We need a six-axis collaborative robot arm for small factories that still load machines and fill trays by hand. It stands on a pedestal next to the operator, with no fence, and will be assessed to ISO 10218-1. It has to carry 5 kg at the tool face and reach 922 mm from the shoulder axis to the last joint's axis. Most work is closer in, with full stretch only for seconds at a time. Every joint should manage 150°/s and turn at least 140° each way. Parts go into nests with about 0.3 mm of play. Keep the arm under 25 kg so that two people can set it up without a hoist.

It must take any ISO 9409-1-50-4-M6 gripper and give it 24 V at 1 A. Our pedestal has a round 180 mm top with four M8 threads on a 132 mm circle, plus two 8 mm dowels opposite each other on a 134 mm circle, halfway between the threads. The foot has to stay within that top. Power comes from our control box at 48 V DC, with a mean draw of 315 W. Expect dust and splashes, so IP54. Nothing may hang off the arm that could catch a sleeve. If the power goes it must not drop, and we must be able to free someone who is pinned.

We'll build 2,000 a year. We're a robot builder with hand assembly benches and no automated line, and we can look after only a handful of large tools. Customers should be able to swap a dead joint on site with hand tools.

# The design

## What full stretch does to the shoulder

The payload alone puts 5 × 9.81 × 0.922 = 45 N m on the shoulder, J2. The links beyond it add about 65 N m, so J2 holds about 110 N m. With the wrist bent so that the tool face lies 963 mm out, it holds about 2 N m more. Every kilogram in the wrist costs 8 to 9 N m there, so a light wrist matters more than a light foot.

I split the reach as 425 mm upper arm, 395 mm forearm and 102 mm wrist offset, which makes 922 mm.

## Two joint sizes and one way of stacking them

| Choice | Option | Result |
|---|---|---|
| Joint sizes | One large size | Three wrist joints at 4.6 kg instead of 1.6: arm 31 kg, J2 at 185 N m. Fails. |
| | Six sizes | Six housing dies. Too many tools. |
| | **Two sizes, three of each** | Two housing dies, 22 kg |
| Gear | Planetary, 3 arcmin backlash | 0.8 mm at 922 mm, more than the nests allow |
| | **Strain wave, 101:1** | Practically no backlash, and a hollow centre |
| Forearm | Outside the elbow | 276 mm from J1's plane; a tool in the arm's plane stays at least 174 mm to the side |
| | **Back in J1's plane** | Tool 102 mm to the side; the tubes pass each other |
| Wires | Slip rings | Six wearing units, up to ten circuits each |
| | **Loose wires that twist** | Enough travel, as no joint makes a full turn; wire life to be tested |

Each housing is a barrel with a side port. A joint's output bolts to another joint's port, or to a matching face on foot, elbow or tool base, so one casting serves three places. Large barrels are 116 mm across, small ones 78.

## Torque from motor to link

| Joint | Worst holding load | Gear rated / limit |
|---|---|---|
| J1 | no weight, only swing | 87 / 150 N m |
| J2 | 110 N m | 87 / 150 |
| J3 | about 50 N m | 87 / 150 |
| J4 | 49 N × 0.143 m + 2 = 9 N m | 10 / 28 |
| J5 | 49 N × 0.1 m = 5 N m, plus the tool end | 10 / 28 |
| J6 | only what sits off its axis | 10 / 28 |

J2 exceeds its gear's rating at full stretch and keeps nearly 40 N m for speeding up. The brief allows that for seconds. The large motor gives 1.3 N m. J2 needs 110 / 101 = 1.1 N m before gear losses and about 1.45 with a quarter lost, so full stretch is short-time duty for the motor too. At 3,000 rpm the output turns at 178°/s.

Spring-applied brakes sit on the motor shafts, where the gear multiplies them: 2.5 × 101 = 252 N m on large joints and 0.4 × 101 = 40 N m on small ones. Both exceed the drive limits.

## Inside a joint

From output to cap come flange, gear with its crossed roller bearing, motor, brake, encoders, drive board and lid. A cable tube runs through the middle, 16 mm in bore on large joints and 8.4 on small ones. It turns with the output and carries the output's magnet ring to the rear, so one board reads both motor and output angle.

The gear and its bearing are bought as one aligned unit. Motors, brakes, ball bearings, seals and sockets are bought as well.

A rib on the lid presses a thermal pad onto the power stage, so its heat leaves through the cap.

## Tubes and bonds

The upper tube is 86 × 3 mm. Where it is bored to 80.5 mm for its flange, the section modulus is 14,500 mm³, so J2's 150 N m limit gives 10 MPa, or about 30 beside the cross pins' holes. 6061-T6 bears about 95 in fatigue. Stiffness sets the diameter. With 49 N at the tool, the 279 mm tube bends enough to lower the tool 0.15 mm. A 60 × 3 tube would give three times that.

The tube is bonded to its flanges, and two cross pins at each end clock it and back up the epoxy. The forearm tube is 76.1 × 3 mm, bonded at the elbow. At the wrist it is held by seven radial M3 screws, so the wrist comes off.

## How the pieces are made

| Piece | Material | Process, and what it asks |
|---|---|---|
| Foot, six housings | A356 | Gravity die cast; draft, 1.1 mm stock on housing seats |
| Elbow | A356 | The same, round a sand core, as no steel core draws out of the bend |
| Arm tubes | 6061-T6 | Extruded, sawn, bored |
| Arm, output and tool flanges, tool base, wrist adapter, carriers, encoder hubs | 6061-T6 | Turned, then drilled or milled where needed |
| Motor shafts | C45 | Turned; flats and threads added |
| Cable tubes | Stainless 304 | Sawn from precision tube, threaded, notched |
| Lids | A380 | Die-cast; pilot and seal groove turned |
| Cap rings | PC-ABS | Injection moulded |
| Collars, wrist band | TPE | Injection moulded, under size so that they grip |
| Seam rings | NBR | Compression moulded |
| Foot cover | 5052-H32 | Laser cut |
| Boards | FR4 | Etched, reflowed |

At 6,000 housings a year of each size a steel die pays its way, and gravity casting lets the foot and elbow be aged to T6.

## Wires that twist

The mean draw is 315 / 48 = 6.6 A. Two AWG20 wires for each pole carry 10 A, and up to 20 A for seconds, as far as J3. One pair, behind a 4 A fuse, feeds the wrist. In each joint the wires lie loose between two grommets, with 135 mm of wire between them in large joints and 94 in small ones, and take up to 175° of twist each way. Plug pairs lie at the partings between links.

A stop works through two channels. One opens the motor supply, the other shuts every gate driver, and either one sets the brakes.

## Building it and taking it apart

Each joint is built, greased and run in on the bench, then fitted closed. Its coupling screws are captive inside. With the cap off, a long key reaches them through ways in the housing web and the gear. On a large joint the ways lie at 51 mm radius, outside the boards' 47 mm, so the boards stay in. They line up every 30° on large joints and every 45° on small ones.

The order is foot, J1, J2, upper link, J3, forearm link, J4, J5, J6, tool end. Each collar, and the band, slides over its screws once they are tight. The caps and the foot cover go on last.

A joint with a dead drive is turned to a way by hand with its brake released. One that won't turn, from a seized gear or a dead brake coil, has to be stripped from the cap's end, which is slow.

## Against the brief

- **5 kg at 922 mm:** met for short periods. J2 is over its rated torque there, so gear life and motor heating are to be tested.
- **150°/s:** met, 178°/s at rated motor speed. J2 lifting 5 kg at full stretch is over its motor's rated torque, so its speed there is to be tested.
- **140° each way:** met. J3 has 160°, the others 175°. Near the ends of J2's travel the elbow would meet the pedestal, so the software must keep the arm out of a zone round it. At 140° the elbow is still clear: its axis is 425 × sin 140° = 273 mm from J1's, and the pedestal's top and the elbow take up 90 + 58 = 148 mm of that.
- **25 kg:** met at 22 kg.
- **0.3 mm nests:** not shown. At 922 mm, 0.3 mm is only 1.1 arcmin at J2, so gear wind-up and encoder error must be worked out, then repeatability tested with 5 kg.
- **Tool face:** met, ISO 9409-1-50-4-M6, with 24 V at 1.5 A, though eight screws notch the boss's rim.
- **Pedestal:** met. The foot is 149 mm across and its socket reaches 79.5 mm from the centre, inside the 90 mm radius. The plug of the supply cable reaches further.
- **48 V, 315 W mean:** voltage met; the draw is to be tested.
- **IP54:** to be tested. The tool flange's fitted rim and the foot cover have no O-ring. Either gets one if it leaks.
- **Nothing to catch:** met for the arm, whose own wires all run inside beyond the foot socket. A gripper's cable stays outside, from the tool socket on. A loose one could catch a sleeve, so each arm is to come with a 300 mm cable to be cut to the gripper's length, with an angled plug and clips that hold it against the gripper. These aren't in the model yet.
- **Holds without power:** met by the brake figures above.
- **Freeing a person:** not fully shown. The brakes open one at a time, but the force to turn each joint by hand through its gear is to be measured. The arm must be held meanwhile: with J2's brake open it can sink with up to 110 / 0.922 = 119 N at the wrist. The control box still needs a 48 V, 2 Ah backup battery for its controller and the arm's logic feed, so that its release works in a power cut too. With 40 W allowed for the controller, 48 W for the logic feed and 8 W for a brake, its 96 Wh last an hour. Once it is flat, freeing someone takes a 48 V pack and a cap removed, which is slow, so the pack, hex keys for the cap's screws and a blade to lift the lid must be kept beside the arm. The battery may feed the brakes only while the release key is held, or they would stay open in a power cut and let the arm drop.
- **ISO 10218-1:** missed as drawn, and to be tested once the sensing has changed. Contact is sensed from motor current alone, and the two arm tubes pass 57 mm apart, which can trap a fist. The arm needs a second channel for force and speed with its own controller and wires, as the two encoders in each joint share theirs. Both channels must keep the squeeze on a trapped hand within the limits of ISO/TS 15066, between the tubes and where the wrist folds onto the upper arm.
- **Joint swap with hand tools:** met, except that a joint that won't turn must be stripped. Is that slower job acceptable on site, or should such an arm come back to us?
- **2,000 a year, few large tools:** met with six dies, four for gravity casting and two for the lids, and a core box for the elbow; the moulds are small. Assembly is by hand.

Other weak spots: J4 has only 1 N m left below its rating, so 5 kg centred more than about 25 mm beyond the tool face exceeds it. The payload allowed with longer grippers must be worked out before release. The large housings' rims are 1.3 mm thick round the lid and 1.4 round the seam ring, and can dent in handling, so they need covers until the arm is built. The wrist hangs on a 14 mm spigot and seven M3 screws, and its stiffness under reversing loads is to be tested. If it gives, the spigot must be longer.

Still open, and not yet in the model that follows:

- **No release without them:** the second contact channel, and the payload allowed with longer grippers.
- **To be added:** the control box's backup battery, and the gripper's cable with its clips.

design.py (build123d, millimetres) builds the pieces and their assembly, and ends with product, the parts list, where each made piece names the folder of its shop programs. Its other words: bodies: what moves as one, the first standing still; joins: how the copies of a body hold; joints: a tree, each at 0 in the pose drawn; couples: gears, screws, belts and cables; order: each copy with the way it comes from, and how far; show: about six seconds of the product at work; stands: false if it is held, hung or bolted down; mounted: what a wall, door or bench holds; yearly: how many are made in a year; spec: the ratings, loads, sizes and flows of such a product; drives: what moves each axis; tools: tool points with their payload; harnesses: wires and cables with their ends, holds and runs, cut to length. Part 1 of 3:

FILE: design.py
"""Six-axis collaborative arm: 5 kg payload, 922 mm reach, hollow strain-wave joints in two sizes."""
import math
from functools import cache

from build123d import *

# ---- Axes, and the pose as angles from +X toward +Z
SHOULDER_HEIGHT, UPPER_ARM, FOREARM, TOOL_REACH = 152, 425, 395, 100
UPPER_ARM_ANGLE, FOREARM_ANGLE, WRIST_ANGLE = 40, 149.5, 130

# ---- Fits and screws. Cap screws are class 12.9 and threadlocked, which also seals their holes; those in the plastic cap rings have a nylon patch.
STOCK = 1.1  # on the machined faces of castings
LEAD, TUBE_EDGE = 0.4, 0.25  # lead-in chamfers
EDGE_BREAK = 0.3  # on the cut edges of castings that a hand meets
SLIP, PILOT_PLAY = 0.01, 0.025  # on the radius of a sliding fit, and of the H7/f7 pilot between two links
PRESS, SEAL_PRESS = 0.005, 0.08  # over size on the radius: ground journals and m6 dowels, rubber-cased seals
DOWEL_TIGHT = 0.02  # a dowel's seat is reamed under size
WARM_PRESS = 0.0007  # of a bearing's diameter, in aluminium; 40 K of warming takes 0.00044
PUSH = 0.003  # over size on the radius: H6 seat of a bearing whose inner ring is pressed
BOND = 0.025  # off the radius of what is bonded
SEAM = 0.6  # between two links
GAP = 0.2  # between the fixed and the moving part of a bought unit
PITCH = {2: 0.4, 2.5: 0.45, 3: 0.5, 4: 0.7, 5: 0.8, 6: 1}
CLEARANCE = {2: 2.4, 2.5: 2.9, 3: 3.4, 4: 4.5, 5: 5.5, 8: 9}
CAP_HEAD = {2: (3.8, 1.5), 2.5: (4.5, 2), 3: (5.5, 2.5), 4: (7, 3), 5: (8.5, 4)}  # ISO 4762: head, key
BUTTON_HEAD = {2.5: (4.7, 1.4, 1.5), 3: (5.7, 1.65, 2)}  # ISO 7380: head, height, key
SUNK_HEAD = {3: (6.7, 2)}  # ISO 10642: head, key
COUNTERBORE = {3: 6, 4: 7.5}

# ---- Common to both joint sizes
RATIO = 101  # 200 teeth on the housing, 202 on the output
BOARD, SEAL_WIDTH, MAGNET, PAD = 1.6, 4, 1.5, 1.5
SENSOR_GAP = 1.3  # board to magnet ring: 0.9 of chip and 0.4 of air
WASHER, WASHER_FREE = 1, 1.8  # wave washer: fitted and free height
TUBE_PITCH, TUBE_NOSE, TUBE_NOTCH = 0.5, 1.9, (2.5, 3)  # cable tube: fine thread (short, but stronger than its wall), plain end, four notches for its key
GROMMET_BORE, GROMMET_LIP, GROMMET_SLIT, LOCK_WASHER = 3.5, 0.8, 0.1, 0.5
WINDOW_CORNER, EDGING, EDGING_LIP = 9, 0.6, 1.5  # cable window in the port, and the wall and lips of its edging
TIE_HOLE, TIE_SPAN, TIE_ABOVE = 3, 7, 6  # two holes over the window, for the port lead's cable tie
TIE_MOUNT, TIE_SLOT, TIE_INSIDE = (16, 6, 4), (3.2, 1.4), 70  # saddle for a cable tie: length, width, height; its slot; its place inside a tube's end
LID_BRIM, LID_STOCK, CAP_CORD = 3.2, 0.4, 1.5  # the cap's O-ring is squeezed by 11 to 28% over all tolerances
CARRIER_PLATE, STUD, LID_WALL, DOWEL_DEPTH = 4.5, 4, 2, 5
CLIP, CLIP_GROOVE = 1.1, 0.5  # groove of a snap ring in a bore: width, depth
SHAFT_CLIP, SHAFT_CLIP_GROOVE, CLIP_PLAY = 0.7, 0.4, 0.1  # the same on the motor shaft, and what the rings are thinner
SEAL_RELIEF = 0.03  # off the radius of the seal's land, so that the front bearing passes over it
RIB_ANGLES, POST_ANGLES, BRAKE_ANGLES, CAM_ANGLES = (45, 135, 225, 315), (60, 180, 300), (0, 120, 240), (0, 90, 180, 270)
BRAKE_LEAD_ANGLE = 250
WIPER, WIPER_BAND, WIPER_LIP = 3, 0.9, 1.6  # seam ring: height, wall, and reach of its lip past the gear
WIPER_FOOT, WIPER_FOOT_HEIGHT = 0.7, 1  # its foot, squeezed by a fifth under the output flange's rim
PEGS = {"Micro-Fit 2x5": (3, 5.82, 7.7), "Micro-Fit 2x3": (3, 5.82, 0), "Micro-Fit 2": (3, 4.32, 0), "Nano-Fit 2x4": (1.7, 8.43, 7.5), "Nano-Fit 4": (1.7, 7.18, 7.5), "Nano-Fit 2": (1.7, 7.18, 2.5)}  # of right-angle headers: hole, how far ahead of the pins, span
KEY_FIN, LUG, LUG_HEIGHT = 5.4, 3, 3  # a lid that is turned wrongly stands with one of its lugs on the housing's fin
PRY, PRY_DEPTH, PRY_ABOVE = 1.1, 0.8, 0.8  # groove round a lid's crown, behind the cap ring: width, depth, height over the brim
MARK_D, MARK_DEPTH, MARK_ANGLES = 1.5, 2.5, (0, 180)  # zero marks at a joint's seam


def circle_points(r, angles):
    return [(r * math.cos(math.radians(a)), r * math.sin(math.radians(a))) for a in angles]


class Bolts:
    """A ring of equal screws: thread, length, radius of the circle, angles, and the thickness that they clamp."""

    def __init__(self, d, length, r, angles, grip):
        self.d, self.length, self.r, self.angles, self.grip = d, length, r, angles, grip
        self.count = len(angles)
        self.points = circle_points(r, angles)
        self.tap_depth = length - grip + 1.6 * PITCH[d]
        self.drill_depth = self.tap_depth + 1.6 * PITCH[d]

    def at(self, z):
        return [Pos(x, y, z) for x, y in self.points]


class RadialBolts(Bolts):
    """Screws or pins that point at the axis; r is that of their tops."""

    def at(self, z):
        return [radial(angle, self.r, z).location for angle in self.angles]


def warm_seat(d):
    return round(d / 2 * (1 - WARM_PRESS), 3)


def evenly(count, start=0):
    return [start + 360 * k / count for k in range(count)]


class JointSize:
    """One size of joint. Z runs from the face that the output is screwed to toward the cap, X toward the side port.
    Bearings are (bore, outside, width), seals (bore, outside), the wave washer (width, strip, waves), the thermal pad (x, y, length, rib width), the window (width, height), and the drive board's sockets (x, y, facing)."""

    def __init__(j, **sizes):
        vars(j).update(sizes)
        j.port = Plane((j.port_out, 0, j.port_z), (0, 0, -1), (1, 0, 0))
        j.hub_z = -j.spigot - 4
        j.spline_z = j.coupling.grip
        j.seal_z, j.lip_z = j.spline_z - SEAL_WIDTH, j.spline_z + j.register
        j.cross_z = j.spline_z + j.spline_width
        j.brim_z = j.cross_z + j.cross_width
        j.pilot_z, j.web_z = j.brim_z - 8, j.brim_z + j.brim
        j.outer_z, j.gear_head_z = j.brim_z - j.outer_width, j.brim_z + j.gear_bolts.grip
        j.web_top, j.floor_z = j.web_z + j.web, j.web_z + j.floor
        j.front_clip_z = j.web_z + SEAL_WIDTH
        j.front_z = j.front_clip_z + CLIP - CLIP_PLAY
        j.shaft_clip_z = j.front_z - SHAFT_CLIP + CLIP_PLAY
        j.collar_z = j.front_z + j.front_bearing[2]
        j.shoulder_top, j.stack_z = j.collar_z + 1.3, j.collar_z + 2
        j.coil_top = j.stack_z + j.stack + j.end_turn
        j.carrier_z = j.coil_top + 2.5
        j.brake_z = j.carrier_z + CARRIER_PLATE
        j.washer_z = j.brake_z - 0.8 - WASHER
        j.rear_z = j.washer_z - j.rear_bearing[2]
        j.clip_z = j.rear_z - 0.3 - CLIP
        j.boss_z = j.clip_z - 1.1
        j.encoder_z = j.brake_z + j.long_post
        j.magnet_z = j.encoder_z - SENSOR_GAP - MAGNET
        j.tube_bearing_z = j.magnet_z - 1.5 - j.tube_bearing[2]
        j.shaft_top = j.tube_bearing_z - 0.5
        j.motor_hub_z = j.brake_z + j.brake_height - 0.5
        j.tube_z, j.tube_top = j.hub_z + BOARD, j.magnet_z + MAGNET - 0.3
        j.drive_z = j.encoder_z + BOARD + j.short_post
        j.drive_top = j.drive_z + BOARD
        j.lid_z, j.top = j.rear - LID_BRIM, j.rear + j.ring_height
        j.window_depth = round(j.port_out - math.sqrt(j.shell_r ** 2 - j.window[0] ** 2 / 4) + 0.5, 1)
        j.tie_z = j.port_z + j.window[1] / 2 + TIE_ABOVE
        j.tie_holes, j.tie_depth = [(j.port_z - j.tie_z, j.tie_y + side * TIE_SPAN / 2) for side in (1, -1)], j.port_out - j.shell_r + 2
        j.flats_z = j.brake_z + j.brake_bolts.grip - 1.5
        j.rim_r, j.wiper_r = j.gear_r - 0.1, j.gear_r + WIPER_LIP
        j.front_seat_r, j.hub_seat_r = j.front_bearing[1] / 2 + PUSH, j.rear_bearing[0] / 2 - 0.5
        j.shaft_seal = j.front_bearing[:2]
        j.key_ways = circle_points(j.coupling.r, j.way_angles)
        j.flat_x = j.stator_r + 3
        j.hub_screws, j.hub_screw_z = RadialBolts(2, 3, j.flats / 2 + 3, (90, 270), 0), (j.motor_hub_z + j.tube_bearing_z) / 2
        j.tube_length, j.tube_thread = j.tube_top - j.tube_z, j.seal_z - j.tube_z + 0.5
        j.tube_tap_depth = j.seal_z - j.tube_z - 2.2 * TUBE_PITCH
        j.screw_seal_seat = (j.cap_bolts.d + 2.5 * j.screw_cord, 0.8 * j.screw_cord)
        j.nose_r = j.front_bearing[0] / 2 - 0.5
        j.shaft_z = j.cam_z + j.cam_bolts.grip
        j.cap_groove_r, j.ledge_z, j.crown_r = j.lid_r - 0.8 * CAP_CORD, j.rear - 1.4 * CAP_CORD, j.ring_r - 0.3


LARGE = JointSize(
    name="Large", radius=58, port_z=72, port_out=66, rear=132, flank=26,
    ring_r=47, ring_height=4, ring_rim=2.2, ring_floor=1.5, cap_bolts=Bolts(3, 10, 51.5, RIB_ANGLES, 4.7),
    lid_r=56.7, fin_angle=165, cord=1.5, screw_cord=1, shell_r=54.1, web=6, floor=8, shoulder_r=22, rib=9, window=(44, 38), tie_y=-9,
    coupling=Bolts(4, 12, 51, evenly(12, 15), 5), key_way=5, way_angles=evenly(12, 5), dowel=(4, 10), pilot_r=45, spigot=4,
    gear_r=55, spline_r=42.5, flex_r=31.2, register_r=33.5, register=2, spline_width=10, cross_width=21, outer_width=19.5, brim=3, gear_ring_r=45.25, flange_ring_r=34,  # size 25 gear
    spline_bolts=Bolts(4, 20, 38.5, evenly(16), 15), gear_bolts=Bolts(4, 16, 49.5, evenly(12, 26.5), 9.9), spot_face=9, cam_z=7, cam_bolts=Bolts(3, 10, 13.2, CAM_ANGLES, 5),
    output_seal=(40, 47), front_bearing=(35, 47, 7), rear_bearing=(25, 37, 7), tube_bearing=(20, 27, 4), wave=(2.4, 0.5, 4),  # 135 N of preload
    stator_r=40, air_r=25, rotor_bore=32, stack=16, end_turn=5.5, slots=18, poles=16, lead_r=35.5, lead_slot=11,
    carrier_r=47, carrier_bolts=Bolts(3, 10, 44, RIB_ANGLES, CARRIER_PLATE), brake_r=33, brake_height=18, brake_bolts=Bolts(3, 16, 29, BRAKE_ANGLES, 11), flats=23,
    tube_r=9, tube_wall=1, grommet_hole=14, output_ring=(20, 34), motor_ring=(41, 56), sensors=("iC-MU", "iC-MU150"), encoder_socket=(-4, -35, 270),
    posts=Bolts(3, 6, 42, POST_ANGLES, BOARD + LOCK_WASHER), post_hex=5, long_post=30, short_post=6, board_hole=18, pad=(-19, 18, 20, 4),
    sockets={"J1": (21, 0, 0), "J2": (-31, 0, 0), "J3": (4, 18, 90), "J4": (-4, -35, 270), "J5": (-14, -30, 270), "J6": (-5.5, -26.5, 90), "J7": (5.5, -19, 90)},
    headers={"J1": "Micro-Fit 2x5", "J2": "Micro-Fit 2x3", "J6": "Nano-Fit 4"},
)
SMALL = JointSize(
    name="Small", radius=39, port_z=56, port_out=46, rear=99, flank=18,
    ring_r=30.5, ring_height=3, ring_rim=1.6, ring_floor=1.1, cap_bolts=Bolts(2.5, 10, 34, RIB_ANGLES, 4.3),
    lid_r=37.6, fin_angle=180, cord=1, screw_cord=0.8, shell_r=35.3, web=4.5, floor=5.5, shoulder_r=12.5, rib=7.6, window=(36, 35), tie_y=0,
    coupling=Bolts(3, 8, 32, evenly(8, 22.5), 3), key_way=3.5, way_angles=evenly(8, 22.5), dowel=(3, 8), pilot_r=27, spigot=3,
    gear_r=35, spline_r=25, flex_r=17.6, register_r=19.2, register=1.5, spline_width=6, cross_width=15, outer_width=12.5, brim=2.5, gear_ring_r=28, flange_ring_r=19.4,  # size 14 gear
    spline_bolts=Bolts(3, 12, 22, evenly(8), 9), gear_bolts=Bolts(3, 12, 32, evenly(4, 12) + evenly(4, 78), 6.9), spot_face=7, cam_z=4.7, cam_bolts=Bolts(2, 6, 7.5, CAM_ANGLES, 2.8),
    output_seal=(22, 28), front_bearing=(20, 27, 4), rear_bearing=(15, 24, 5), tube_bearing=(12, 18, 4), wave=(2, 0.4, 3),  # 75 N of preload
    stator_r=25, air_r=15, rotor_bore=20, stack=10, end_turn=3, slots=12, poles=14, lead_r=21.5, lead_slot=8,
    carrier_r=30.3, carrier_bolts=Bolts(2.5, 10, 27.8, RIB_ANGLES, CARRIER_PLATE), brake_r=19.5, brake_height=11, brake_bolts=Bolts(2.5, 12, 17, BRAKE_ANGLES, 7), flats=13.6,
    tube_r=5, tube_wall=0.8, grommet_hole=8, output_ring=(16, 28.5), motor_ring=(30.5, 44), sensors=("iC-MU200", "iC-MU"), encoder_socket=(0, -24, 270),
    posts=Bolts(2.5, 5, 26.5, POST_ANGLES, BOARD + LOCK_WASHER), post_hex=4.5, long_post=23, short_post=4, board_hole=10, pad=(-13.5, 12, 13, 3.5),
    sockets={"J1": (8.5, 0, 0), "J2": (-21.5, 2.5, 0), "J3": (0, 12, 90), "J4": (0, -19, 270), "J5": (-10, -17, 270), "J6": (-21.5, -6.5, 0), "J7": (0, -15.5, 90)},
    headers={"J1": "Nano-Fit 2x4", "J2": "Nano-Fit 2", "J6": "Micro-Fit 2"},
)
CROTCH_FRONT, CROTCH_REAR = 5, 1.5  # blend between barrel and port

# ---- Foot: four M8 on a 132 circle
FOOT_R, FOOT_RIM, FOOT_NECK, FOOT_TOP = 74.5, 18, 67, SHOULDER_HEIGHT - LARGE.port_z
FOOT_BOLT_R, FOOT_POCKET_R = 66, 7.9
LEDGE_ARC = 22  # of the edge break on a bolt pocket's ledge
WASHER_SEAT, WASHER_SEAT_HEIGHT = 17, 2  # for ISO 7089 washers
FOOT_DOWEL, FOOT_DOWEL_R, FOOT_DOWEL_DEPTH = 8, 67, 10
FOOT_ROOM, FOOT_DECK, FOOT_RIB = (59.4, 53), 12, 15
COVER_R, COVER_Z, COVER_BOLTS = 60.5, 4, Bolts(3, 6, 55.5, evenly(4), 1.5)
BASE_SOCKET_ANGLE, BASE_SOCKET_Z, BASE_SOCKET_R, BASE_SOCKET_SEAT, BASE_SOCKET_THREAD = 135, 35, 63.5, 32, (20, 1.5)  # the seat takes a 22 mm socket wrench

# ---- Upper arm
UPPER_TUBE_R, TUBE_WALL = 43, 3
TUBE_SKIM, LAND, EPOXY = 0.25, 5, 0.15  # bonded ends: bored out of the tube, centring land at the spigot's root, gap beyond it
CROSS_PIN, CROSS_PIN_Z = (4, 6), 9  # two in each bond clock it and back up the epoxy
ARM_BOLTS = Bolts(4, 14, LARGE.coupling.r, LARGE.coupling.angles, 7)
UPPER_TUBE = UPPER_ARM - 2 * (LARGE.port_out + ARM_BOLTS.grip)
ARM_FLANGE_R, ARM_SPIGOT, ARM_BORE_R, BEAD, BEAD_HEIGHT = 56, 28, 36.5, 0.6, 2
COLLAR_BAND, COLLAR_HEIGHT, COLLAR_TOP_R, COLLAR_WALL = 10, 24, 47, 2.8
COLLAR_STRETCH = 0.021

# ---- Forearm
FOREARM_R, ELBOW_OUT, ELBOW_DECK, ELBOW_WALL, WRIST_BAND = 38.05, 75, 12, 4, 9
FOREARM_SPIGOT, ADAPTER, ADAPTER_BORE_R, BAND_STRETCH = 22, 14, 24, 0.011
ELBOW_NECK_WALL = 7  # ahead of the shoulder, so that the spigot's root keeps the full wall
ADAPTER_BOLTS = Bolts(3, 12, SMALL.coupling.r, SMALL.coupling.angles, 7)
WRIST_BOLTS = RadialBolts(3, 8, FOREARM_R - 0.2, evenly(8)[1:], TUBE_WALL - TUBE_SKIM - 0.2)  # under the band; the gap in the ring keys the wrist
FOREARM_TUBE = FOREARM - ELBOW_OUT - SMALL.port_out
ELBOW_DROP = LARGE.port_out
ELBOW_ROWS = [(1.2, -24, 10, 57.8), (7, -39, 21, 55), (19.5, -51.5, 34, 50.5), (36, -60.5, 50, 45), (56, -65, 70, 40.5)]  # x, z, lean, radius

# ---- Tool end: ISO 9409-1-50-4-M6
TOOL_FACE = SMALL.port_z - TOOL_REACH
TOOL_BOSS_R, TOOL_BOSS, TOOL_RECESS_R, TOOL_RECESS, TOOL_DOWEL, TOOL_DOWEL_DEPTH = 31.5, 6.5, 15.75, 6, 6, 6
TOOL_BOLTS = Bolts(6, 7, 25, RIB_ANGLES, 0)
CUP_BOLTS = Bolts(3, 25, SMALL.coupling.r, SMALL.coupling.angles, 19.5)
TOOL_RIM, CUP_DOWEL, CUP_DOWEL_DEPTH = 12, (3, 18), 3.5  # one pin clocks J6's output, the tool base and the tool flange
CUP_SLOT = (4, CUP_DOWEL[0] + 2 * SLIP)  # radial slot for that pin in the tool flange, which the tool base's rim alone centres
TOOL_BASE_R, TOOL_BASE, TOOL_HOLE_R, TOOL_ROOM_R, TOOL_LEDGE, TOOL_WELL_R, TOOL_WELL = 37.3, 8, 15, 28.5, -30, 19, -35.5
TOOL_POSTS, TOOL_BOARD_R, TOOL_BOARD_HOLE = Bolts(2.5, 5, 20.5, evenly(3, 90), BOARD + LOCK_WASHER), 27.5, 14
TOOL_SOCKETS = {"J1": (0, -22.5, 90), "J2": (-12, 0, 90), "J3": (12, 8, 0)}
TOOL_BOARD_Z = -TOOL_BASE - SMALL.short_post
BUTTON_Z, BUTTON_SEAT_R, BUTTON_SEAT, BUTTON_THREAD = -25, 36.5, 16, (12, 0.75)
TOOL_SOCKET_Z, TOOL_SOCKET_SEAT, TOOL_SOCKET_THREAD = -25, 16, (8, 0.5)  # the seat takes a 10 mm socket wrench


# ---- Sketches and features that many pieces share
def corners(points):
    """An outline of (r, z) or (r, z, chamfer) as plain points."""
    plain = []
    for k, (r, z, *edge) in enumerate(points):
        for other in (points[k - 1], points[(k + 1) % len(points)]) if edge else ():
            part = edge[0] / math.dist((r, z), other[:2])
            plain.append((r + (other[0] - r) * part, z + (other[1] - z) * part))
        if not edge:
            plain.append((r, z))
    return plain


def half_section(*points, rounded=(), radius=1.5):
    """The sketch of a round piece about Z; the corners listed in rounded get a fillet."""
    with BuildSketch(Plane.XZ) as sketch:
        Polygon(*corners(points), align=None)
        if rounded:
            fillet([v for v in sketch.vertices() if any(math.dist((v.X, v.Y), p) < 0.01 for p in rounded)], radius)
    return sketch.sketch


def ring_section(inner, outer, bottom, top, edge=None):
    return half_section(*[(r, z, edge) if edge and r else (r, z) for r, z in ((inner, bottom), (outer, bottom), (outer, top), (inner, top))])


def level(z, down=False):
    return Plane((0, 0, z), (1, 0, 0), (0, 0, -1 if down else 1))


def radial(angle, r, z):
    """A face on the side of a round piece."""
    out = Vector(1, 0, 0).rotate(Axis.Z, angle)
    return Plane(out * r + Vector(0, 0, z), (0, 0, 1), out)


def blind_hole(d, depth, core, drilled):
    """A tapped or reamed hole below Z = 0, with its core hole and the drill's point."""
    with BuildPart() as hole:
        revolve(half_section((0, 0), (d / 2, 0), (d / 2, -depth), (core / 2, -depth), (core / 2, -drilled), (0, -drilled - 0.18 * core)))
    return hole.part


def tapped(face, bolts):
    hole = blind_hole(bolts.d, bolts.tap_depth, bolts.d - PITCH[bolts.d], bolts.drill_depth)
    return [face.location * place * hole for place in bolts.at(0)]


def reamed(face, points, d, depth):
    return [face.location * Pos(*point) * blind_hole(d, depth, round(d - 0.2, 1), depth + 1) for point in points]


def coupling_cuts(face, j):
    """What a joint's output flange is screwed to: pilot bore, tapped ring and dowel hole."""
    with BuildPart() as pilot:
        revolve(half_section((0, 0), (j.pilot_r + LEAD, 0), (j.pilot_r, -LEAD), (j.pilot_r, -j.spigot - 0.5), (0, -j.spigot - 0.5)))
    return [face.location * pilot.part, *tapped(face, j.coupling), *reamed(face, [(j.coupling.r, 0)], j.dowel[0] - DOWEL_TIGHT, DOWEL_DEPTH)]


def edge_break(face, r, arc=360):
    """What comes off the rim of a round face, over an arc about its X."""
    with BuildPart() as chip:
        revolve(half_section((r - EDGE_BREAK, 0), (r + 2, 0), (r + 2, -2 - EDGE_BREAK)), revolution_arc=arc)
    return face.location * Rot(0, 0, -arc / 2) * chip.part


def zero_mark():
    with BuildPart() as mark:
        revolve(half_section((0, 0), (MARK_D / 2, 0), (MARK_D / 2, MARK_DEPTH), (0, MARK_DEPTH + 0.3 * MARK_D)))
    return Rot(0, 0, 90) * mark.part


# ---- Joint housings and caps
def shell_line(j, inset=0):
    """The drafted inside of the barrel, from the floor to the cap."""
    return [(j.shell_r - inset, j.floor_z), (j.shell_r + 0.9 - inset, j.rear + STOCK)]


def window(j, wider=0):
    with BuildSketch(j.port) as outline:
        RectangleRounded(j.window[1] + 2 * wider, j.window[0] + 2 * wider, WINDOW_CORNER + wider)
    return outline.sketch


@cache
def housing_skin(j):
    """Barrel and port of one diameter, with a blend that widens from the crotches to the flanks; the three ends carry stock."""
    r, flank = j.radius, j.flank
    front, rear = (2 * (r + crotch) - flank for crotch in (CROTCH_FRONT, CROTCH_REAR))
    with BuildPart() as barrel:
        with Locations((0, 0, SEAM - STOCK - j.port_z)):
            Cylinder(r, j.rear - SEAM + 2 * STOCK, rotation=(0, 0, 180), align=(Align.CENTER, Align.CENTER, Align.MIN))
        with BuildSketch(Plane.XZ):
            Polygon((0, flank), (0, -flank), (2 * r, -front), (2 * r, rear), align=None)
        extrude(amount=2 * r, both=True, mode=Mode.SUBTRACT)
    with BuildPart() as port:
        with BuildSketch(Plane.YZ):
            Circle(r)
        extrude(amount=j.port_out + STOCK)
        with BuildSketch(Plane.XZ):
            Polygon((flank, 0), (front, -2 * r), (rear, 2 * r), align=None)
        extrude(amount=2 * r, both=True, mode=Mode.INTERSECT)
    skin = [face for tube, axis in ((barrel, Axis.Z), (port, Axis.X)) for face in tube.faces().filter_by(GeomType.CYLINDER) + tube.faces().filter_by(axis)]
    quarter = (1, math.sqrt(0.5), 1)
    for y in (r, -r):
        for up, crotch in ((-1, CROTCH_FRONT), (1, CROTCH_REAR)):
            arcs = [[(h + w, side, up * h), (h, side, up * h), (h, side, up * (h + w))] for side, h, w in ((0, r, crotch), (y, r, crotch), (y, 0, flank))]
            skin.append(Face.make_bezier_surface(arcs, [[a * b for a in quarter] for b in quarter]))
        skin.append(Face(Wire([*(Edge.make_tangent_arc((flank, y, 0), (-1, 0, 0), (0, y, z)) for z in (flank, -flank)), Edge.make_line((0, y, flank), (0, y, -flank))])))
    return Pos(0, 0, j.port_z) * Solid(Shell(skin)).fix()


@cache
def housing_casting(j):
    """Gear room, web with the bearing boss, stator sleeve on four ribs, cap bosses, the fin that keys the lid, and the port, whose face is unbroken under the seam ring."""
    boss_r, boss_top, back = j.front_bearing[1] / 2, j.shoulder_top + STOCK, j.rear + STOCK
    sleeve_top = j.carrier_z + STOCK
    with BuildPart() as ribs:
        with BuildSketch(level(sleeve_top)):
            with PolarLocations((j.stator_r + j.radius) / 2 + 2, 4, RIB_ANGLES[0]):
                Rectangle(j.radius - j.stator_r, j.rib)
        extrude(amount=j.web_z - sleeve_top, taper=-1)
        with BuildSketch(level(j.carrier_z)):
            with PolarLocations(j.carrier_r + 7.8, 4, RIB_ANGLES[0]):
                SlotOverall(16, j.rib - 0.1)
        extrude(amount=j.lid_z + STOCK - j.carrier_z, taper=0.7)
        with BuildSketch(level(j.floor_z)):
            with PolarLocations(j.cap_bolts.r + 5.5, 1, j.fin_angle):
                SlotOverall(16, KEY_FIN)
        extrude(amount=j.lid_z + STOCK - j.floor_z, taper=0.7)
    with BuildPart() as motor_room:
        roots = [(boss_r + 3.4, j.web_top), (j.stator_r - 2, j.web_top)]
        revolve(half_section((0, j.web_z - STOCK), (j.shoulder_r - STOCK - 0.4, j.web_z - STOCK), (j.shoulder_r - STOCK, boss_top), (boss_r + 3.1, boss_top), *roots,
                             (j.stator_r - STOCK, sleeve_top), (j.stator_r + 3, sleeve_top), (j.stator_r + 3.9, j.floor_z), *shell_line(j), (0, back), rounded=roots))
        add(ribs.part, mode=Mode.SUBTRACT)
    with BuildPart() as port_room:
        with BuildSketch(j.port.offset(STOCK)):
            Circle(j.pilot_r - STOCK)
        extrude(amount=-0.7 * j.port_out, taper=1.5)
        Cylinder(j.radius, 4 * j.rear, rotation=(0, 0, 180), mode=Mode.SUBTRACT)
    with BuildPart() as casting:
        add(housing_skin(j))
        add([motor_room.part, port_room.part], mode=Mode.SUBTRACT)
        revolve(half_section((0, SEAM - STOCK), (j.gear_r - 0.9, SEAM - STOCK), (j.gear_r - 2.2, j.web_z - STOCK), (0, j.web_z - STOCK)), mode=Mode.SUBTRACT)
    return casting.part


def gear_room_outline(j):
    """From the seam inward: the seam ring's track, the gear's pilot, the web, and the seat of shaft seal and front bearing with its shoulder."""
    return [(j.wiper_r + 1, SEAM), (j.wiper_r, SEAM, 0.3), (j.wiper_r, WIPER + LEAD), (j.gear_r + GAP, WIPER + LEAD, LEAD), (j.gear_r + GAP, j.pilot_z - LEAD), (j.gear_r, j.pilot_z), (j.gear_r, j.web_z),
            (j.front_seat_r, j.web_z, LEAD), (j.front_seat_r, j.collar_z), (j.shoulder_r, j.collar_z), (j.shoulder_r, j.shoulder_top)]


def make_housing(j):
    boss_r = j.front_bearing[1] / 2 + 4
    with BuildPart() as housing:
        add(housing_casting(j))
        for face, keep in ((level(SEAM), Keep.TOP), (level(j.rear), Keep.BOTTOM), (j.port, Keep.BOTTOM)):
            split(bisect_by=face, keep=keep)
        chamfer([rim for rim in housing.edges().filter_by(GeomType.CIRCLE) if math.isclose(rim.radius, j.radius)], EDGE_BREAK)
        # seats of gear, shaft seal and front bearing
        revolve(half_section((0, SEAM), *gear_room_outline(j), (boss_r, j.shoulder_top), (boss_r, j.stack_z), (0, j.stack_z)), mode=Mode.SUBTRACT)
        revolve(ring_section(0, j.front_bearing[1] / 2 + CLIP_GROOVE, j.front_clip_z, j.front_clip_z + CLIP), mode=Mode.SUBTRACT)
        # seats of stator, carrier and lid
        revolve(half_section((0, j.stack_z), (j.stator_r, j.stack_z), (j.stator_r, j.carrier_z, LEAD), (j.carrier_r + 0.3, j.carrier_z), (j.carrier_r + 0.3, j.lid_z), (j.lid_r, j.lid_z),
                             (j.lid_r, j.rear - LEAD), (j.lid_r + LEAD, j.rear), (0, j.rear)), mode=Mode.SUBTRACT)
        with BuildSketch(level(j.web_z)):  # ways for the key of the coupling screws
            with Locations(*j.key_ways):
                Circle(j.key_way / 2)
        extrude(amount=j.floor, mode=Mode.SUBTRACT)
        with Locations(*j.gear_bolts.at(j.carrier_z)):  # spot-faced holes of the gear screws
            CounterBoreHole(CLEARANCE[j.gear_bolts.d] / 2, j.spot_face / 2, j.carrier_z - j.gear_head_z, j.carrier_z - j.web_z)
        add([*tapped(level(j.carrier_z), j.carrier_bolts), *tapped(level(j.lid_z), j.cap_bolts), *coupling_cuts(j.port, j)], mode=Mode.SUBTRACT)
        with Locations(*j.cap_bolts.at(j.lid_z)):  # seals round the cap screws
            Hole(j.screw_seal_seat[0] / 2, j.screw_seal_seat[1])
        extrude(window(j), amount=-j.window_depth, mode=Mode.SUBTRACT)  # cable window and the holes of its tie
        with Locations(j.port):
            with Locations(*j.tie_holes):
                Hole(TIE_HOLE / 2, j.tie_depth)
        add([Pos(x, y, SEAM) * zero_mark() for x, y in circle_points(j.radius, MARK_ANGLES)], mode=Mode.SUBTRACT)
    return housing.part


def lid_casting(j):
    """The lid takes the power stage's heat through its rib; its lugs let it go on one way only. Its rim carries stock."""
    x, y, length, width = j.pad
    crown_r, ceiling = j.crown_r, j.top - LID_WALL
    rim_r, groove_r, ledge = (size + LID_STOCK for size in (j.lid_r, j.cap_groove_r, j.ledge_z))
    with BuildPart() as lid:
        corner = (crown_r - LID_WALL - 0.3, ceiling)
        revolve(half_section((0, ceiling), corner, (crown_r - LID_WALL + 0.3, j.lid_z), (rim_r, j.lid_z), (rim_r - 0.1, ledge), (groove_r, ledge), (groove_r - 0.1, j.rear),
                             (crown_r + 0.2, j.rear), (crown_r, j.top, 0.3), (0, j.top), rounded=[corner]))
        with BuildSketch(level(j.drive_top + PAD)):
            with Locations((x, y)):
                SlotOverall(length, width)
        extrude(amount=ceiling + 0.5 - j.drive_top - PAD, taper=-3)
        with BuildSketch(level(j.lid_z)):
            with PolarLocations(j.cap_bolts.r, 3, j.fin_angle + 90, 270):
                Circle(LUG / 2)
        extrude(amount=-LUG_HEIGHT, taper=3)
        with BuildSketch(level(j.lid_z)):
            with Locations(*j.cap_bolts.points):
                Circle(CLEARANCE[j.cap_bolts.d] / 2)
        extrude(amount=LID_BRIM, taper=-3, mode=Mode.SUBTRACT)
    return lid.part


def lid_rim(j):
    """The H8/f7 pilot that centres the lid in the housing, and the gland of its O-ring."""
    return [(j.cap_groove_r, j.lid_z), (j.lid_r - PILOT_PLAY, j.lid_z, 0.3), (j.lid_r - PILOT_PLAY, j.ledge_z), (j.cap_groove_r, j.ledge_z), (j.cap_groove_r, j.rear)]


def make_lid(j):
    """Pilot and gland are turned. With the cap ring off, a blade in the groove lifts the lid out of its O-ring."""
    with BuildPart() as lid:
        add(lid_casting(j))
        revolve(half_section(*lid_rim(j), (j.radius, j.top), (j.radius, j.lid_z - 1)), mode=Mode.SUBTRACT)
        revolve(ring_section(j.crown_r - PRY_DEPTH, j.ring_r + 1, j.rear + PRY_ABOVE, j.rear + PRY_ABOVE + PRY), mode=Mode.SUBTRACT)
    return lid.part


def make_cap_ring(j):
    """The ring clamps the lid and shuts the groove of its O-ring."""
    d = j.cap_bolts.d
    with BuildPart() as ring:
        rim = (j.radius - 0.1, j.ring_rim)
        revolve(half_section((j.ring_r + 0.1, 0), (j.radius, 0), rim, (j.ring_r + 2, j.ring_height), (j.ring_r, j.ring_height), rounded=[rim], radius=0.6))
        with Locations(*j.cap_bolts.at(j.ring_height)):
            CounterBoreHole(CLEARANCE[d] / 2, BUTTON_HEAD[d][0] / 2 + 0.2, j.ring_height - j.ring_floor)
    return ring.part


# ---- Made pieces inside a joint
def output_flange_outline(j):
    """Outside from the hub to the lip that centres it on the circular spline, and inside from there back to the hub."""
    hub_r, seal_r, core_r, lip_r = j.tube_r + 3, j.output_seal[1] / 2, j.tube_r - TUBE_PITCH / 2, j.spline_r + 3
    foot_r, rebate = j.rim_r - WIPER_FOOT, 0.8 * WIPER_FOOT_HEIGHT
    outside = [(hub_r, j.hub_z, LEAD), (hub_r, -j.spigot), (j.pilot_r - PILOT_PLAY, -j.spigot, LEAD), (j.pilot_r - PILOT_PLAY, 0), (foot_r, 0), (foot_r, rebate), (j.rim_r, rebate),
               (j.rim_r, j.spline_z, 0.2), (lip_r, j.spline_z), (lip_r, j.lip_z, 0.3)]
    inside = [(j.spline_r, j.lip_z, 0.3), (j.spline_r, j.spline_z), (seal_r, j.spline_z, LEAD), (seal_r, j.seal_z), (core_r, j.seal_z, LEAD), (core_r, j.tube_z), (j.grommet_hole / 2, j.tube_z), (j.grommet_hole / 2, j.hub_z)]
    return outside, inside


def make_output_flange(j):
    """Shuts the gear. Its coupling screws are captive under the plain face of the gear's outer ring, with room to back out of the link."""
    outside, inside = output_flange_outline(j)
    with BuildPart() as flange:
        revolve(half_section(*outside, *inside))
        with Locations(*j.coupling.points):
            Hole(CLEARANCE[j.coupling.d] / 2)
        with Locations(*[place * Rot(180, 0, 0) for place in j.spline_bolts.at(-j.spigot)]):
            CounterBoreHole(CLEARANCE[j.spline_bolts.d] / 2, COUNTERBORE[j.spline_bolts.d] / 2, j.spigot)
        with Locations((j.coupling.r, 0)):
            Hole(j.dowel[0] / 2 + SLIP)
        with Locations((0, 0, j.seal_z)):
            Hole(j.tube_r, j.tube_tap_depth)
    return flange.part


def make_seam_ring(j):
    """A band on the output flange's rim, clamped by its foot, with a lip that wipes the housing's mouth."""
    foot_r, band_r, tip_r, middle = j.rim_r - WIPER_FOOT + 0.1, j.rim_r + WIPER_BAND, j.wiper_r + 0.15, WIPER / 2
    with BuildPart() as ring:
        revolve(half_section((foot_r, 0), (band_r - 0.1, 0), (band_r, middle), (tip_r, middle), (tip_r, middle + 0.5), (band_r, middle + 0.8), (band_r - 0.1, WIPER),
                             (j.rim_r, WIPER, 0.2), (j.rim_r, WIPER_FOOT_HEIGHT), (foot_r, WIPER_FOOT_HEIGHT)))
    return ring.part


def tube_nose(j):
    return [(j.tube_r - 0.3, 0), (j.tube_r - 0.3, TUBE_NOSE - 0.3), (j.tube_r, TUBE_NOSE)]


def make_cable_tube(j):
    """Screwed home into the output flange from the cap's end, with low-strength threadlocker; it carries the output's magnet ring."""
    bore = j.tube_r - j.tube_wall
    with BuildPart() as tube:
        revolve(half_section(*tube_nose(j), (j.tube_r, j.tube_length, TUBE_EDGE), (bore, j.tube_length, TUBE_EDGE), (bore, 0, TUBE_EDGE)))
        with BuildSketch(level(j.tube_length)):
            with PolarLocations(j.tube_r, 4):
                Rectangle(j.tube_r, TUBE_NOTCH[0])
        extrude(amount=-TUBE_NOTCH[1], mode=Mode.SUBTRACT)
    return tube.part


def shaft_outline(j):
    """From the wave generator's nose to the collar, and from the collar to the encoder's end."""
    front_r, rear_r, rotor_r, rotor_top = j.front_bearing[0] / 2 + PRESS, j.rear_bearing[0] / 2 + PRESS, j.rotor_bore / 2 - BOND, j.stack_z + j.stack
    land_r, slide_r = j.front_bearing[0] / 2 - SEAL_RELIEF, j.rear_bearing[0] / 2 - SLIP
    front = [(j.nose_r - SLIP, j.shaft_z, 0.3), (j.nose_r - SLIP, j.web_z - 3), (land_r, j.web_z - 1.5), (land_r, j.shaft_clip_z), (front_r, j.front_z), (front_r, j.collar_z), (front_r + 1, j.collar_z)]
    rear = [(front_r + 1, j.stack_z), (rotor_r, j.stack_z), (rotor_r, rotor_top, LEAD), (rear_r + 1.3, rotor_top), (rear_r + 1.3, j.rear_z), (rear_r, j.rear_z),
            (rear_r, j.washer_z), (slide_r, j.washer_z + 0.3), (slide_r, j.motor_hub_z), (j.hub_seat_r - SLIP, j.motor_hub_z), (j.hub_seat_r - SLIP, j.shaft_top, 0.3)]
    return front, rear


def make_motor_shaft(j):
    front, rear = shaft_outline(j)
    with BuildPart() as shaft:
        revolve(half_section(*front, *rear, (j.tube_r + 0.5, j.shaft_top), (j.tube_r + 0.5, j.shaft_z)))
        revolve(ring_section(j.front_bearing[0] / 2 - SHAFT_CLIP_GROOVE, j.front_seat_r, j.shaft_clip_z, j.shaft_clip_z + SHAFT_CLIP), mode=Mode.SUBTRACT)
        with BuildSketch(level(j.flats_z)):
            with GridLocations(0, j.flats + 4, 1, 2):
                Rectangle(j.rear_bearing[0], 4)
        extrude(amount=j.brake_height, mode=Mode.SUBTRACT)
        add(tapped(level(j.shaft_z, down=True), j.cam_bolts), mode=Mode.SUBTRACT)
    return shaft.part


def carrier_outline(j):
    seat_r, spigot_z = j.rear_bearing[1] / 2 + SLIP, j.coil_top + 0.7
    outside = [(seat_r + 3, j.boss_z, 0.3), (seat_r + 3, spigot_z), (j.stator_r - SLIP, spigot_z, LEAD), (j.stator_r - SLIP, j.carrier_z), (j.carrier_r, j.carrier_z, 0.3), (j.carrier_r, j.brake_z, 0.2)]
    inside = [(seat_r - 2.6, j.brake_z), (seat_r - 2.6, j.washer_z + WASHER), (seat_r, j.washer_z + WASHER), (seat_r, j.boss_z, LEAD)]
    return outside, inside


def make_bearing_carrier(j):
    outside, inside = carrier_outline(j)
    with BuildPart() as carrier:
        revolve(half_section(*outside, *inside))
        revolve(ring_section(0, j.rear_bearing[1] / 2 + CLIP_GROOVE, j.clip_z, j.clip_z + CLIP), mode=Mode.SUBTRACT)
        for bolts, d in ((j.carrier_bolts, CLEARANCE[j.carrier_bolts.d]), (j.brake_bolts, j.brake_bolts.d), (j.posts, j.posts.d)):
            with Locations(*bolts.at(j.brake_z)):
                Hole(d / 2)
        with BuildSketch(level(j.boss_z)):  # way out for the motor's leads
            with Locations((0, j.lead_r + 10)):
                SlotCenterToCenter(20, j.lead_slot, rotation=90)
        extrude(amount=j.brake_z - j.boss_z, mode=Mode.SUBTRACT)
        split(bisect_by=Plane.YZ.offset(j.flat_x), keep=Keep.BOTTOM)  # way for the port lead
    return carrier.part


def motor_hub_outline(j):
    seat_r, ring_r, well_r, deck = warm_seat(j.tube_bearing[1]), j.motor_ring[1] / 2, j.output_ring[1] / 2 + 0.7, j.magnet_z - 1.7
    outside = [(seat_r + 1.5, j.motor_hub_z, 0.3), (seat_r + 1.5, deck - 1.5), (ring_r + 1, deck - 1.5), (ring_r + 1, j.tube_top)]
    inside = [(ring_r + BOND, j.tube_top, 0.3), (ring_r + BOND, j.magnet_z), (well_r, j.magnet_z), (well_r, deck), (seat_r, deck, 0.3), (seat_r, j.tube_bearing_z), (j.hub_seat_r, j.tube_bearing_z, 0.5), (j.hub_seat_r, j.motor_hub_z, 0.2)]
    return outside, inside


def make_motor_hub(j):
    """It sits on a shoulder of the shaft; two set screws hold it on the flats, so that the brake can be changed."""
    outside, inside = motor_hub_outline(j)
    with BuildPart() as hub:
        revolve(half_section(*outside, *inside))
        with Locations(*j.hub_screws.at(j.hub_screw_z)):
            Hole(j.hub_screws.d / 2, j.hub_screws.length)
    return hub.part


def output_hub_outline(j):
    seat_r, (ring_in, ring_out), shoulder = j.tube_bearing[0] / 2 - SLIP, j.output_ring, j.tube_bearing_z + j.tube_bearing[2] + 0.5
    outside = [(seat_r, j.tube_bearing_z, 0.3), (seat_r, shoulder), (ring_out / 2, shoulder), (ring_out / 2, j.magnet_z), (ring_in / 2 - BOND, j.magnet_z), (ring_in / 2 - BOND, j.tube_top, 0.3)]
    inside = [(j.tube_r + BOND, j.tube_top), (j.tube_r + BOND, j.tube_bearing_z, 0.3)]
    return outside, inside


def make_output_hub(j):
    """Bonded on the cable tube; it floats in the bore of the tube's bearing."""
    outside, inside = output_hub_outline(j)
    with BuildPart() as hub:
        revolve(half_section(*outside, *inside))
    return hub.part


# ---- Bought units of a joint
def make_circular_spline(j):
    """Its boss is ground to fit the bore of the output bearing's inner ring, which centres the mesh; an O-ring keeps the grease from the screw holes."""
    bore, top, groove = j.flex_r + 0.6, j.cross_z + j.register, 0.72 * j.screw_cord
    with BuildPart() as spline:
        revolve(half_section((bore, j.spline_z), (j.spline_r - SLIP, j.spline_z, LEAD), (j.spline_r - SLIP, j.cross_z, LEAD), (j.register_r, j.cross_z), (j.register_r, top, 0.3), (bore, top)))
        revolve(ring_section(j.flange_ring_r - groove, j.flange_ring_r + groove, j.spline_z, j.spline_z + 0.8 * j.screw_cord), mode=Mode.SUBTRACT)
        with Locations(*j.spline_bolts.at(j.cross_z)):
            Hole(CLEARANCE[j.spline_bolts.d] / 2)
    return spline.part


def make_flexspline(j):
    """Hat type: toothed band, thin wall, diaphragm, and a brim with an O-ring groove."""
    bore, brim_r, groove, floor = j.flex_r - 0.5, j.spline_r + 0.4, 0.72 * j.cord, j.web_z - 0.8 * j.cord
    with BuildPart() as flexspline:
        revolve(half_section((bore, j.spline_z + 0.5), (j.flex_r + 0.4, j.spline_z + 0.5), (j.flex_r + 0.4, j.cross_z), (j.flex_r, j.cross_z + 1), (j.flex_r, j.brim_z + 1), (brim_r, j.brim_z + 1), (brim_r, j.brim_z),
                             (j.gear_r - SLIP, j.brim_z), (j.gear_r - SLIP, j.web_z, 0.6), (j.gear_ring_r + groove, j.web_z), (j.gear_ring_r + groove, floor), (j.gear_ring_r - groove, floor), (j.gear_ring_r - groove, j.web_z),
                             (brim_r - 0.5, j.web_z), (brim_r - 0.5, j.brim_z + 1.5), (bore, j.brim_z + 1.5, 0.3)))
        with Locations(*j.gear_bolts.at(j.web_z)):
            Hole(CLEARANCE[j.gear_bolts.d] / 2)
        with Locations(*j.key_ways):
            Hole(j.key_way / 2)
    return flexspline.part


def make_wave_generator(j):
    collar_r, rim, bottom, top = j.output_seal[0] / 2, j.flex_r - 0.6, j.spline_z + 0.7, j.cross_z
    well_r = j.cam_bolts.r + CAP_HEAD[j.cam_bolts.d][0] / 2 + 0.4
    with BuildPart() as cam:
        revolve(half_section((j.tube_r + 0.5, j.cam_z), (well_r, j.cam_z), (well_r, j.seal_z + 0.7), (collar_r, j.seal_z + 0.7, LEAD), (collar_r, bottom), (rim, bottom, LEAD), (rim, top, LEAD),
                             (j.nose_r + 2.5, top), (j.nose_r + 2.5, top + 1.5), (j.nose_r, top + 1.5, 0.3), (j.nose_r, j.shaft_z), (j.tube_r + 0.5, j.shaft_z)))
        with Locations(*j.cam_bolts.at(j.cam_z)):
            Hole(CLEARANCE[j.cam_bolts.d] / 2)
    return cam.part


def raceway(j, r):
    """The line between a crossed roller bearing's rings; the rollers go with the inner one."""
    middle, roller = (j.outer_z + j.brim_z) / 2, j.cross_width / 7
    return [(r, middle - roller), (r + roller, middle), (r, middle + roller)]


def make_output_inner_ring(j):
    """Its tapped holes end short of the raceway."""
    with BuildPart() as ring:
        revolve(half_section((j.register_r, j.cross_z, 0.3), (j.spline_r, j.cross_z, 0.3), *raceway(j, j.spline_r), (j.spline_r, j.brim_z - 1), (j.register_r, j.brim_z - 1, 0.3)))
        add(tapped(level(j.cross_z, down=True), j.spline_bolts), mode=Mode.SUBTRACT)
    return ring.part


def make_output_outer_ring(j):
    """Tapped for the gear screws, which come from the cap's end; between them lie the ways for the key of the coupling screws."""
    r = j.spline_r + GAP
    with BuildPart() as ring:
        revolve(half_section((r, j.outer_z), *raceway(j, r), (r, j.brim_z), (j.gear_r - SLIP, j.brim_z, 0.3), (j.gear_r - SLIP, j.outer_z, 0.2)))
        add(tapped(level(j.brim_z), j.gear_bolts), mode=Mode.SUBTRACT)
        with Locations(*j.key_ways):
            Hole(j.key_way / 2)
    return ring.part


def make_stator(j):
    """Slotted stack with a coil round each tooth."""
    coil_in, coil_out = j.air_r + 2.8, j.stator_r - 2.4
    with BuildPart() as stator:
        revolve(ring_section(j.air_r, j.stator_r - BOND, j.stack_z, j.stack_z + j.stack))
        with BuildSketch(level(j.stack_z)):
            with PolarLocations(j.air_r + 2, j.slots, 90 + 180 / j.slots):
                Rectangle(6, 0.8)
        extrude(amount=j.stack, mode=Mode.SUBTRACT)
        with BuildSketch(*[radial(angle, coil_in, j.stack_z + j.stack / 2) for angle in evenly(j.slots, 90)]):
            RectangleRounded(j.stack + 2 * j.end_turn, 2 * math.pi * coil_in / j.slots - 1.2, j.end_turn / 2)
        extrude(amount=coil_out - coil_in - 0.4)
    return stator.part


def make_rotor(j):
    """Steel yoke with surface magnets."""
    with BuildPart() as rotor:
        revolve(half_section((j.rotor_bore / 2, j.stack_z, LEAD), (j.air_r - 0.5, j.stack_z), (j.air_r - 0.5, j.stack_z + j.stack), (j.rotor_bore / 2, j.stack_z + j.stack)))
        with BuildSketch(level(j.stack_z)):
            with PolarLocations(j.air_r, j.poles):
                Rectangle(5, 1.2)
        extrude(amount=j.stack, mode=Mode.SUBTRACT)
    return rotor.part


def brake_disc_place(j):
    """Radius, underside and top of the friction disc."""
    free = j.brake_height - j.brake_bolts.grip
    return j.brake_bolts.r - 3.6, j.brake_z + j.brake_height - 0.65 * free, j.brake_z + j.brake_height - 0.3 * free


def make_brake(j):
    """Magnet with coil and springs, armature, spacers and cover plate."""
    (disc_r, low, high), bolts, top = brake_disc_place(j), j.brake_bolts, j.brake_z + j.brake_height
    bore, mouth = j.rear_bearing[0] / 2 + 2, j.tube_bearing[1] / 2 + 2.2
    with BuildPart() as brake:
        revolve(half_section((bore, j.brake_z), (j.brake_r, j.brake_z, LEAD), (j.brake_r, top, 0.3), (mouth, top), (mouth, high + 0.1), (disc_r + 0.4, high + 0.1), (disc_r + 0.4, low - 0.1), (bore, low - 0.1)))
        with BuildSketch(level(j.brake_z + bolts.grip)):
            with PolarLocations(bolts.r + 4, bolts.count):
                SlotCenterToCenter(8, CAP_HEAD[bolts.d][0] + 0.4)
        extrude(amount=j.brake_height, mode=Mode.SUBTRACT)
        with Locations(*bolts.at(top)):
            Hole(CLEARANCE[bolts.d] / 2)
    return brake.part


def make_brake_disc(j):
    """Friction disc on a hub that slides on the shaft's two flats, with 0.5 free each way."""
    (disc_r, low, high), bore = brake_disc_place(j), j.rear_bearing[0] / 2
    with BuildPart() as disc:
        revolve(ring_section(0, bore + 1.4, j.flats_z + 0.5, j.motor_hub_z - 0.5))
        revolve(ring_section(0, disc_r, low, high))
        with BuildSketch(level(j.brake_z)):
            Circle(bore)
            Rectangle(3 * bore, j.flats + 0.06, mode=Mode.INTERSECT)
        extrude(amount=j.brake_height, mode=Mode.SUBTRACT)
    return disc.part


def make_ring(bore, outside, width, edge=None):
    with BuildPart() as ring:
        revolve(ring_section(bore / 2, outside / 2, 0, width, edge))
    return ring.part


def make_inner_ring(bore, outside, width):
    return make_ring(bore, bore + 0.32 * (outside - bore), width, 0.3)


def make_outer_ring(bore, outside, width):
    """With the balls and shields, which stand back from the faces."""
    balls, land = (bore + 0.32 * (outside - bore)) / 2 + 0.05, (outside - 0.32 * (outside - bore)) / 2
    with BuildPart() as ring:
        revolve(half_section((balls, 0.3), (land, 0.3), (land, 0), (outside / 2, 0, 0.3), (outside / 2, width, 0.3), (land, width), (land, width - 0.3), (balls, width - 0.3)))
    return ring.part

def make_wave_washer(j):
    """At its free height."""
    width, thick, waves = j.wave
    r, swing = (j.rear_bearing[1] - width) / 2 - 0.3, (WASHER_FREE - thick) / 2
    with BuildSketch(Plane.XZ) as strip:
        Rectangle(width, thick)
    with BuildPart() as washer:
        for crest in evenly(waves):
            loft([Rot(0, 0, crest + angle / waves) * Pos(r, 0, WASHER / 2 + swing * math.cos(math.radians(angle))) * strip.sketch for angle in range(0, 361, 30)])
    return washer.part


def make_snap_ring(bearing):
    r = bearing[1] / 2 + CLIP_GROOVE
    with BuildPart() as ring:
        revolve(ring_section(r - 1.75, r, 0, CLIP - CLIP_PLAY), revolution_arc=345)
    return ring.part


def make_shaft_ring(j):
    r = j.front_bearing[0] / 2 - SHAFT_CLIP_GROOVE
    with BuildPart() as ring:
        revolve(ring_section(r, r + 1.5, 0, SHAFT_CLIP - CLIP_PLAY), revolution_arc=350)
    return ring.part


def make_lip_seal(bore, outside):
    r, seat = bore / 2, outside / 2 + SEAL_PRESS
    with BuildPart() as seal:
        revolve(half_section((r + 0.6, 0), (seat, 0, LEAD), (seat, SEAL_WIDTH, 0.3), (seat - 0.9, SEAL_WIDTH), (seat - 0.9, 1), (r + 1.3, 1), (r + 0.9, 3.4), (r, 3), (r, 2.4)))
    return seal.part


def make_o_ring(r, cord):
    with BuildPart() as ring:
        Torus(r, cord / 2)
    return ring.part


def make_screw_seal(j):
    return make_o_ring((j.cap_bolts.d + j.screw_cord) / 2, j.screw_cord)


def make_grommet(j):
    """Slit, so that it goes round the lead once the plugs have passed its hole; its bead fits inside the cable tube."""
    r, hole = GROMMET_BORE / 2, j.grommet_hole / 2
    bead = min(hole + GROMMET_LIP, j.tube_r - j.tube_wall)
    with BuildPart() as grommet:
        revolve(half_section((r, -1), (hole + GROMMET_LIP, -1, 0.3), (hole + GROMMET_LIP, 0), (hole + SEAL_PRESS, 0), (hole + SEAL_PRESS, BOARD), (bead, BOARD), (bead, BOARD + 1, 0.3), (r, BOARD + 1)))
        with Locations((hole, 0, BOARD / 2)):
            Box(2 * hole, GROMMET_SLIT, BOARD + 2, mode=Mode.SUBTRACT)
    return grommet.part


def make_window_edging(j):
    """Rubber U-channel, pushed onto the window's edge all round."""
    with BuildPart() as wall:
        revolve(half_section(*shell_line(j), (j.radius, j.rear), (j.radius, j.floor_z)))
        extrude(window(j), amount=-j.port_out, mode=Mode.SUBTRACT)
    with BuildPart() as edging:
        revolve(half_section(*shell_line(j, EDGING), (j.radius + EDGING, j.rear), (j.radius + EDGING, j.floor_z)))
        extrude(window(j, EDGING_LIP), amount=-j.port_out, mode=Mode.INTERSECT)
        extrude(window(j, -EDGING), amount=-j.port_out, mode=Mode.SUBTRACT)
        add(wall.part, mode=Mode.SUBTRACT)
    return edging.part


def make_tie_mount():
    """Saddle with a sole that is curved for a tube's bore."""
    length, width, height = TIE_MOUNT
    with BuildPart() as mount:
        with BuildSketch(Plane.YZ):
            Rectangle(width, height, align=(Align.CENTER, Align.MIN))
            Circle(FOREARM_R - TUBE_WALL, align=(Align.CENTER, Align.MIN), mode=Mode.INTERSECT)
        extrude(amount=length / 2, both=True)
        fillet(mount.faces().sort_by(Axis.Z)[-1].edges().filter_by(Axis.Y), height / 2)
        with Locations((0, 0, height / 2)):
            Box(TIE_SLOT[0], width, TIE_SLOT[1], mode=Mode.SUBTRACT)
    return mount.part


def make_thermal_pad(j):
    with BuildPart() as pad:
        with BuildSketch():
            Rectangle(j.pad[2], 2 * j.pad[3])
        extrude(amount=PAD)
    return pad.part


def post_thread(length):
    return min(length - 0.5, 6)


def make_standoff(j, length):
    with BuildPart() as standoff:
        with BuildSketch():
            RegularPolygon(j.post_hex / 2, 6, major_radius=False)
        extrude(amount=length)
        revolve(half_section((0, -STUD), (j.posts.d / 2, -STUD, 0.3), (j.posts.d / 2, 0), (0, 0)))
        with Locations((0, 0, length)):
            Hole(j.posts.d / 2, post_thread(length))
    return standoff.part


def make_cap_screw(bolts):
    d, (head, key) = bolts.d, CAP_HEAD[bolts.d]
    with BuildPart() as screw:
        revolve(half_section((0, -bolts.length), (d / 2, -bolts.length, 0.12 * d), (d / 2, 0), (head / 2, 0), (head / 2, d, 0.1 * d), (0, d)))
        with BuildSketch(level(d)):
            RegularPolygon(key / 2, 6, major_radius=False)
        extrude(amount=-0.55 * d, mode=Mode.SUBTRACT)
    return screw.part


def make_board_screw(bolts):
    """With a captive spring washer, pressed flat."""
    with BuildPart() as screw:
        add(Pos(0, 0, LOCK_WASHER) * make_cap_screw(bolts))
        revolve(ring_section(0, bolts.d, 0, LOCK_WASHER))
    return screw.part


def make_set_screw(bolts):
    d = bolts.d
    with BuildPart() as screw:
        revolve(half_section((0, -bolts.length), (d / 2, -bolts.length, 0.12 * d), (d / 2, 0), (0, 0)))
        with BuildSketch():
            RegularPolygon(0.225 * d, 6, major_radius=False)
        extrude(amount=-0.6 * d, mode=Mode.SUBTRACT)
    return screw.part


def make_sunk_screw(bolts):
    d, (head, key) = bolts.d, SUNK_HEAD[bolts.d]
    with BuildPart() as screw:
        revolve(half_section((0, -bolts.length), (d / 2, -bolts.length, 0.12 * d), (d / 2, (d - head) / 2), (head / 2, 0), (0, 0)))
        with BuildSketch():
            RegularPolygon(key / 2, 6, major_radius=False)
        extrude(amount=-0.4 * d, mode=Mode.SUBTRACT)
    return screw.part


def make_pin(d, length):
    return make_ring(0, d + 2 * PRESS, length, 0.3)


def make_button_screw(bolts):
    d, (head, height, key) = bolts.d, BUTTON_HEAD[bolts.d]
    with BuildPart() as screw:
        with BuildSketch(Plane.XZ):
            with BuildLine():
                shank = Polyline((0.65 * key, height), (0, height), (0, -bolts.length), (0.38 * d, -bolts.length), (d / 2, 0.12 * d - bolts.length), (d / 2, 0), (head / 2, 0), (head / 2, 0.25))
                RadiusArc(shank @ 0, shank @ 1, 0.6 * head)
            make_face()
        revolve()
        with BuildSketch(level(height)):
            RegularPolygon(key / 2, 6, major_radius=False)
        extrude(amount=-0.7 * height, mode=Mode.SUBTRACT)
    return screw.part


def make_board(r, hole, posts):
    with BuildPart() as board:
        with BuildSketch():
            Circle(r)
            Circle(hole / 2, mode=Mode.SUBTRACT)
            with Locations(*posts.points):
                Circle(posts.d / 2 + 0.1, mode=Mode.SUBTRACT)
        extrude(amount=BOARD)
    return board.part


def joint_board(j, hole):
    """The flat lets the port lead pass."""
    with BuildPart() as board:
        add(make_board(j.carrier_r, hole, j.posts))
        split(bisect_by=Plane.YZ.offset(j.flat_x), keep=Keep.BOTTOM)
    return board.part


def make_encoder_board(j):
    return joint_board(j, j.grommet_hole)


def peg_holes(header, x, y, facing):
    d, ahead, span = PEGS[header]
    with BuildSketch() as holes:
        with GridLocations(0, span, 1, 2 if span else 1):
            Circle(d / 2)
    return Pos(x, y) * Rot(0, 0, facing) * Pos(ahead, 0) * holes.sketch


def make_drive_board(j):
    with BuildPart() as board:
        add(joint_board(j, j.board_hole))
        for ref, header in j.headers.items():
            extrude(peg_holes(header, *j.sockets[ref]), amount=BOARD, mode=Mode.SUBTRACT)
    return board.part


def make_tool_board():
    with BuildPart() as board:
        add(make_board(TOOL_BOARD_R, TOOL_BOARD_HOLE, TOOL_POSTS))
        extrude(peg_holes(SMALL.headers["J1"], *TOOL_SOCKETS["J1"]), amount=BOARD, mode=Mode.SUBTRACT)
    return board.part


# ---- Foot
BASE_SOCKET = radial(BASE_SOCKET_ANGLE, BASE_SOCKET_R, BASE_SOCKET_Z)
FOOT_TURN = LARGE.way_angles[0] - LARGE.coupling.angles[0]  # J1's key ways line up at its zero
FOOT_FACE = level(FOOT_TOP).rotated((0, 0, FOOT_TURN))
FOOT_OUTLINE = [(FOOT_R, 0, 0.6), (FOOT_R, FOOT_RIM), (LARGE.radius, FOOT_NECK), (LARGE.radius, FOOT_TOP, 0.3)]
FOOT_DOWELS = [(FOOT_DOWEL_R * side * math.sqrt(0.5),) * 2 for side in (1, -1)]


def foot_room():
    """The hollow as cast, with a rib behind each bolt pocket."""
    deck = FOOT_TOP - FOOT_DECK
    with BuildPart() as room:
        revolve(half_section((0, -2), (FOOT_ROOM[0], -2), (FOOT_ROOM[1], deck), (LARGE.pilot_r - 1.5, deck), (LARGE.pilot_r - 2.2, FOOT_TOP + 2), (0, FOOT_TOP + 2), rounded=[(FOOT_ROOM[1], deck)], radius=3))
        with BuildSketch(level(-3)):
            with PolarLocations(FOOT_BOLT_R, 4):
                Circle(FOOT_RIB)
        extrude(amount=FOOT_TOP, taper=-2, mode=Mode.SUBTRACT)
    return room.part
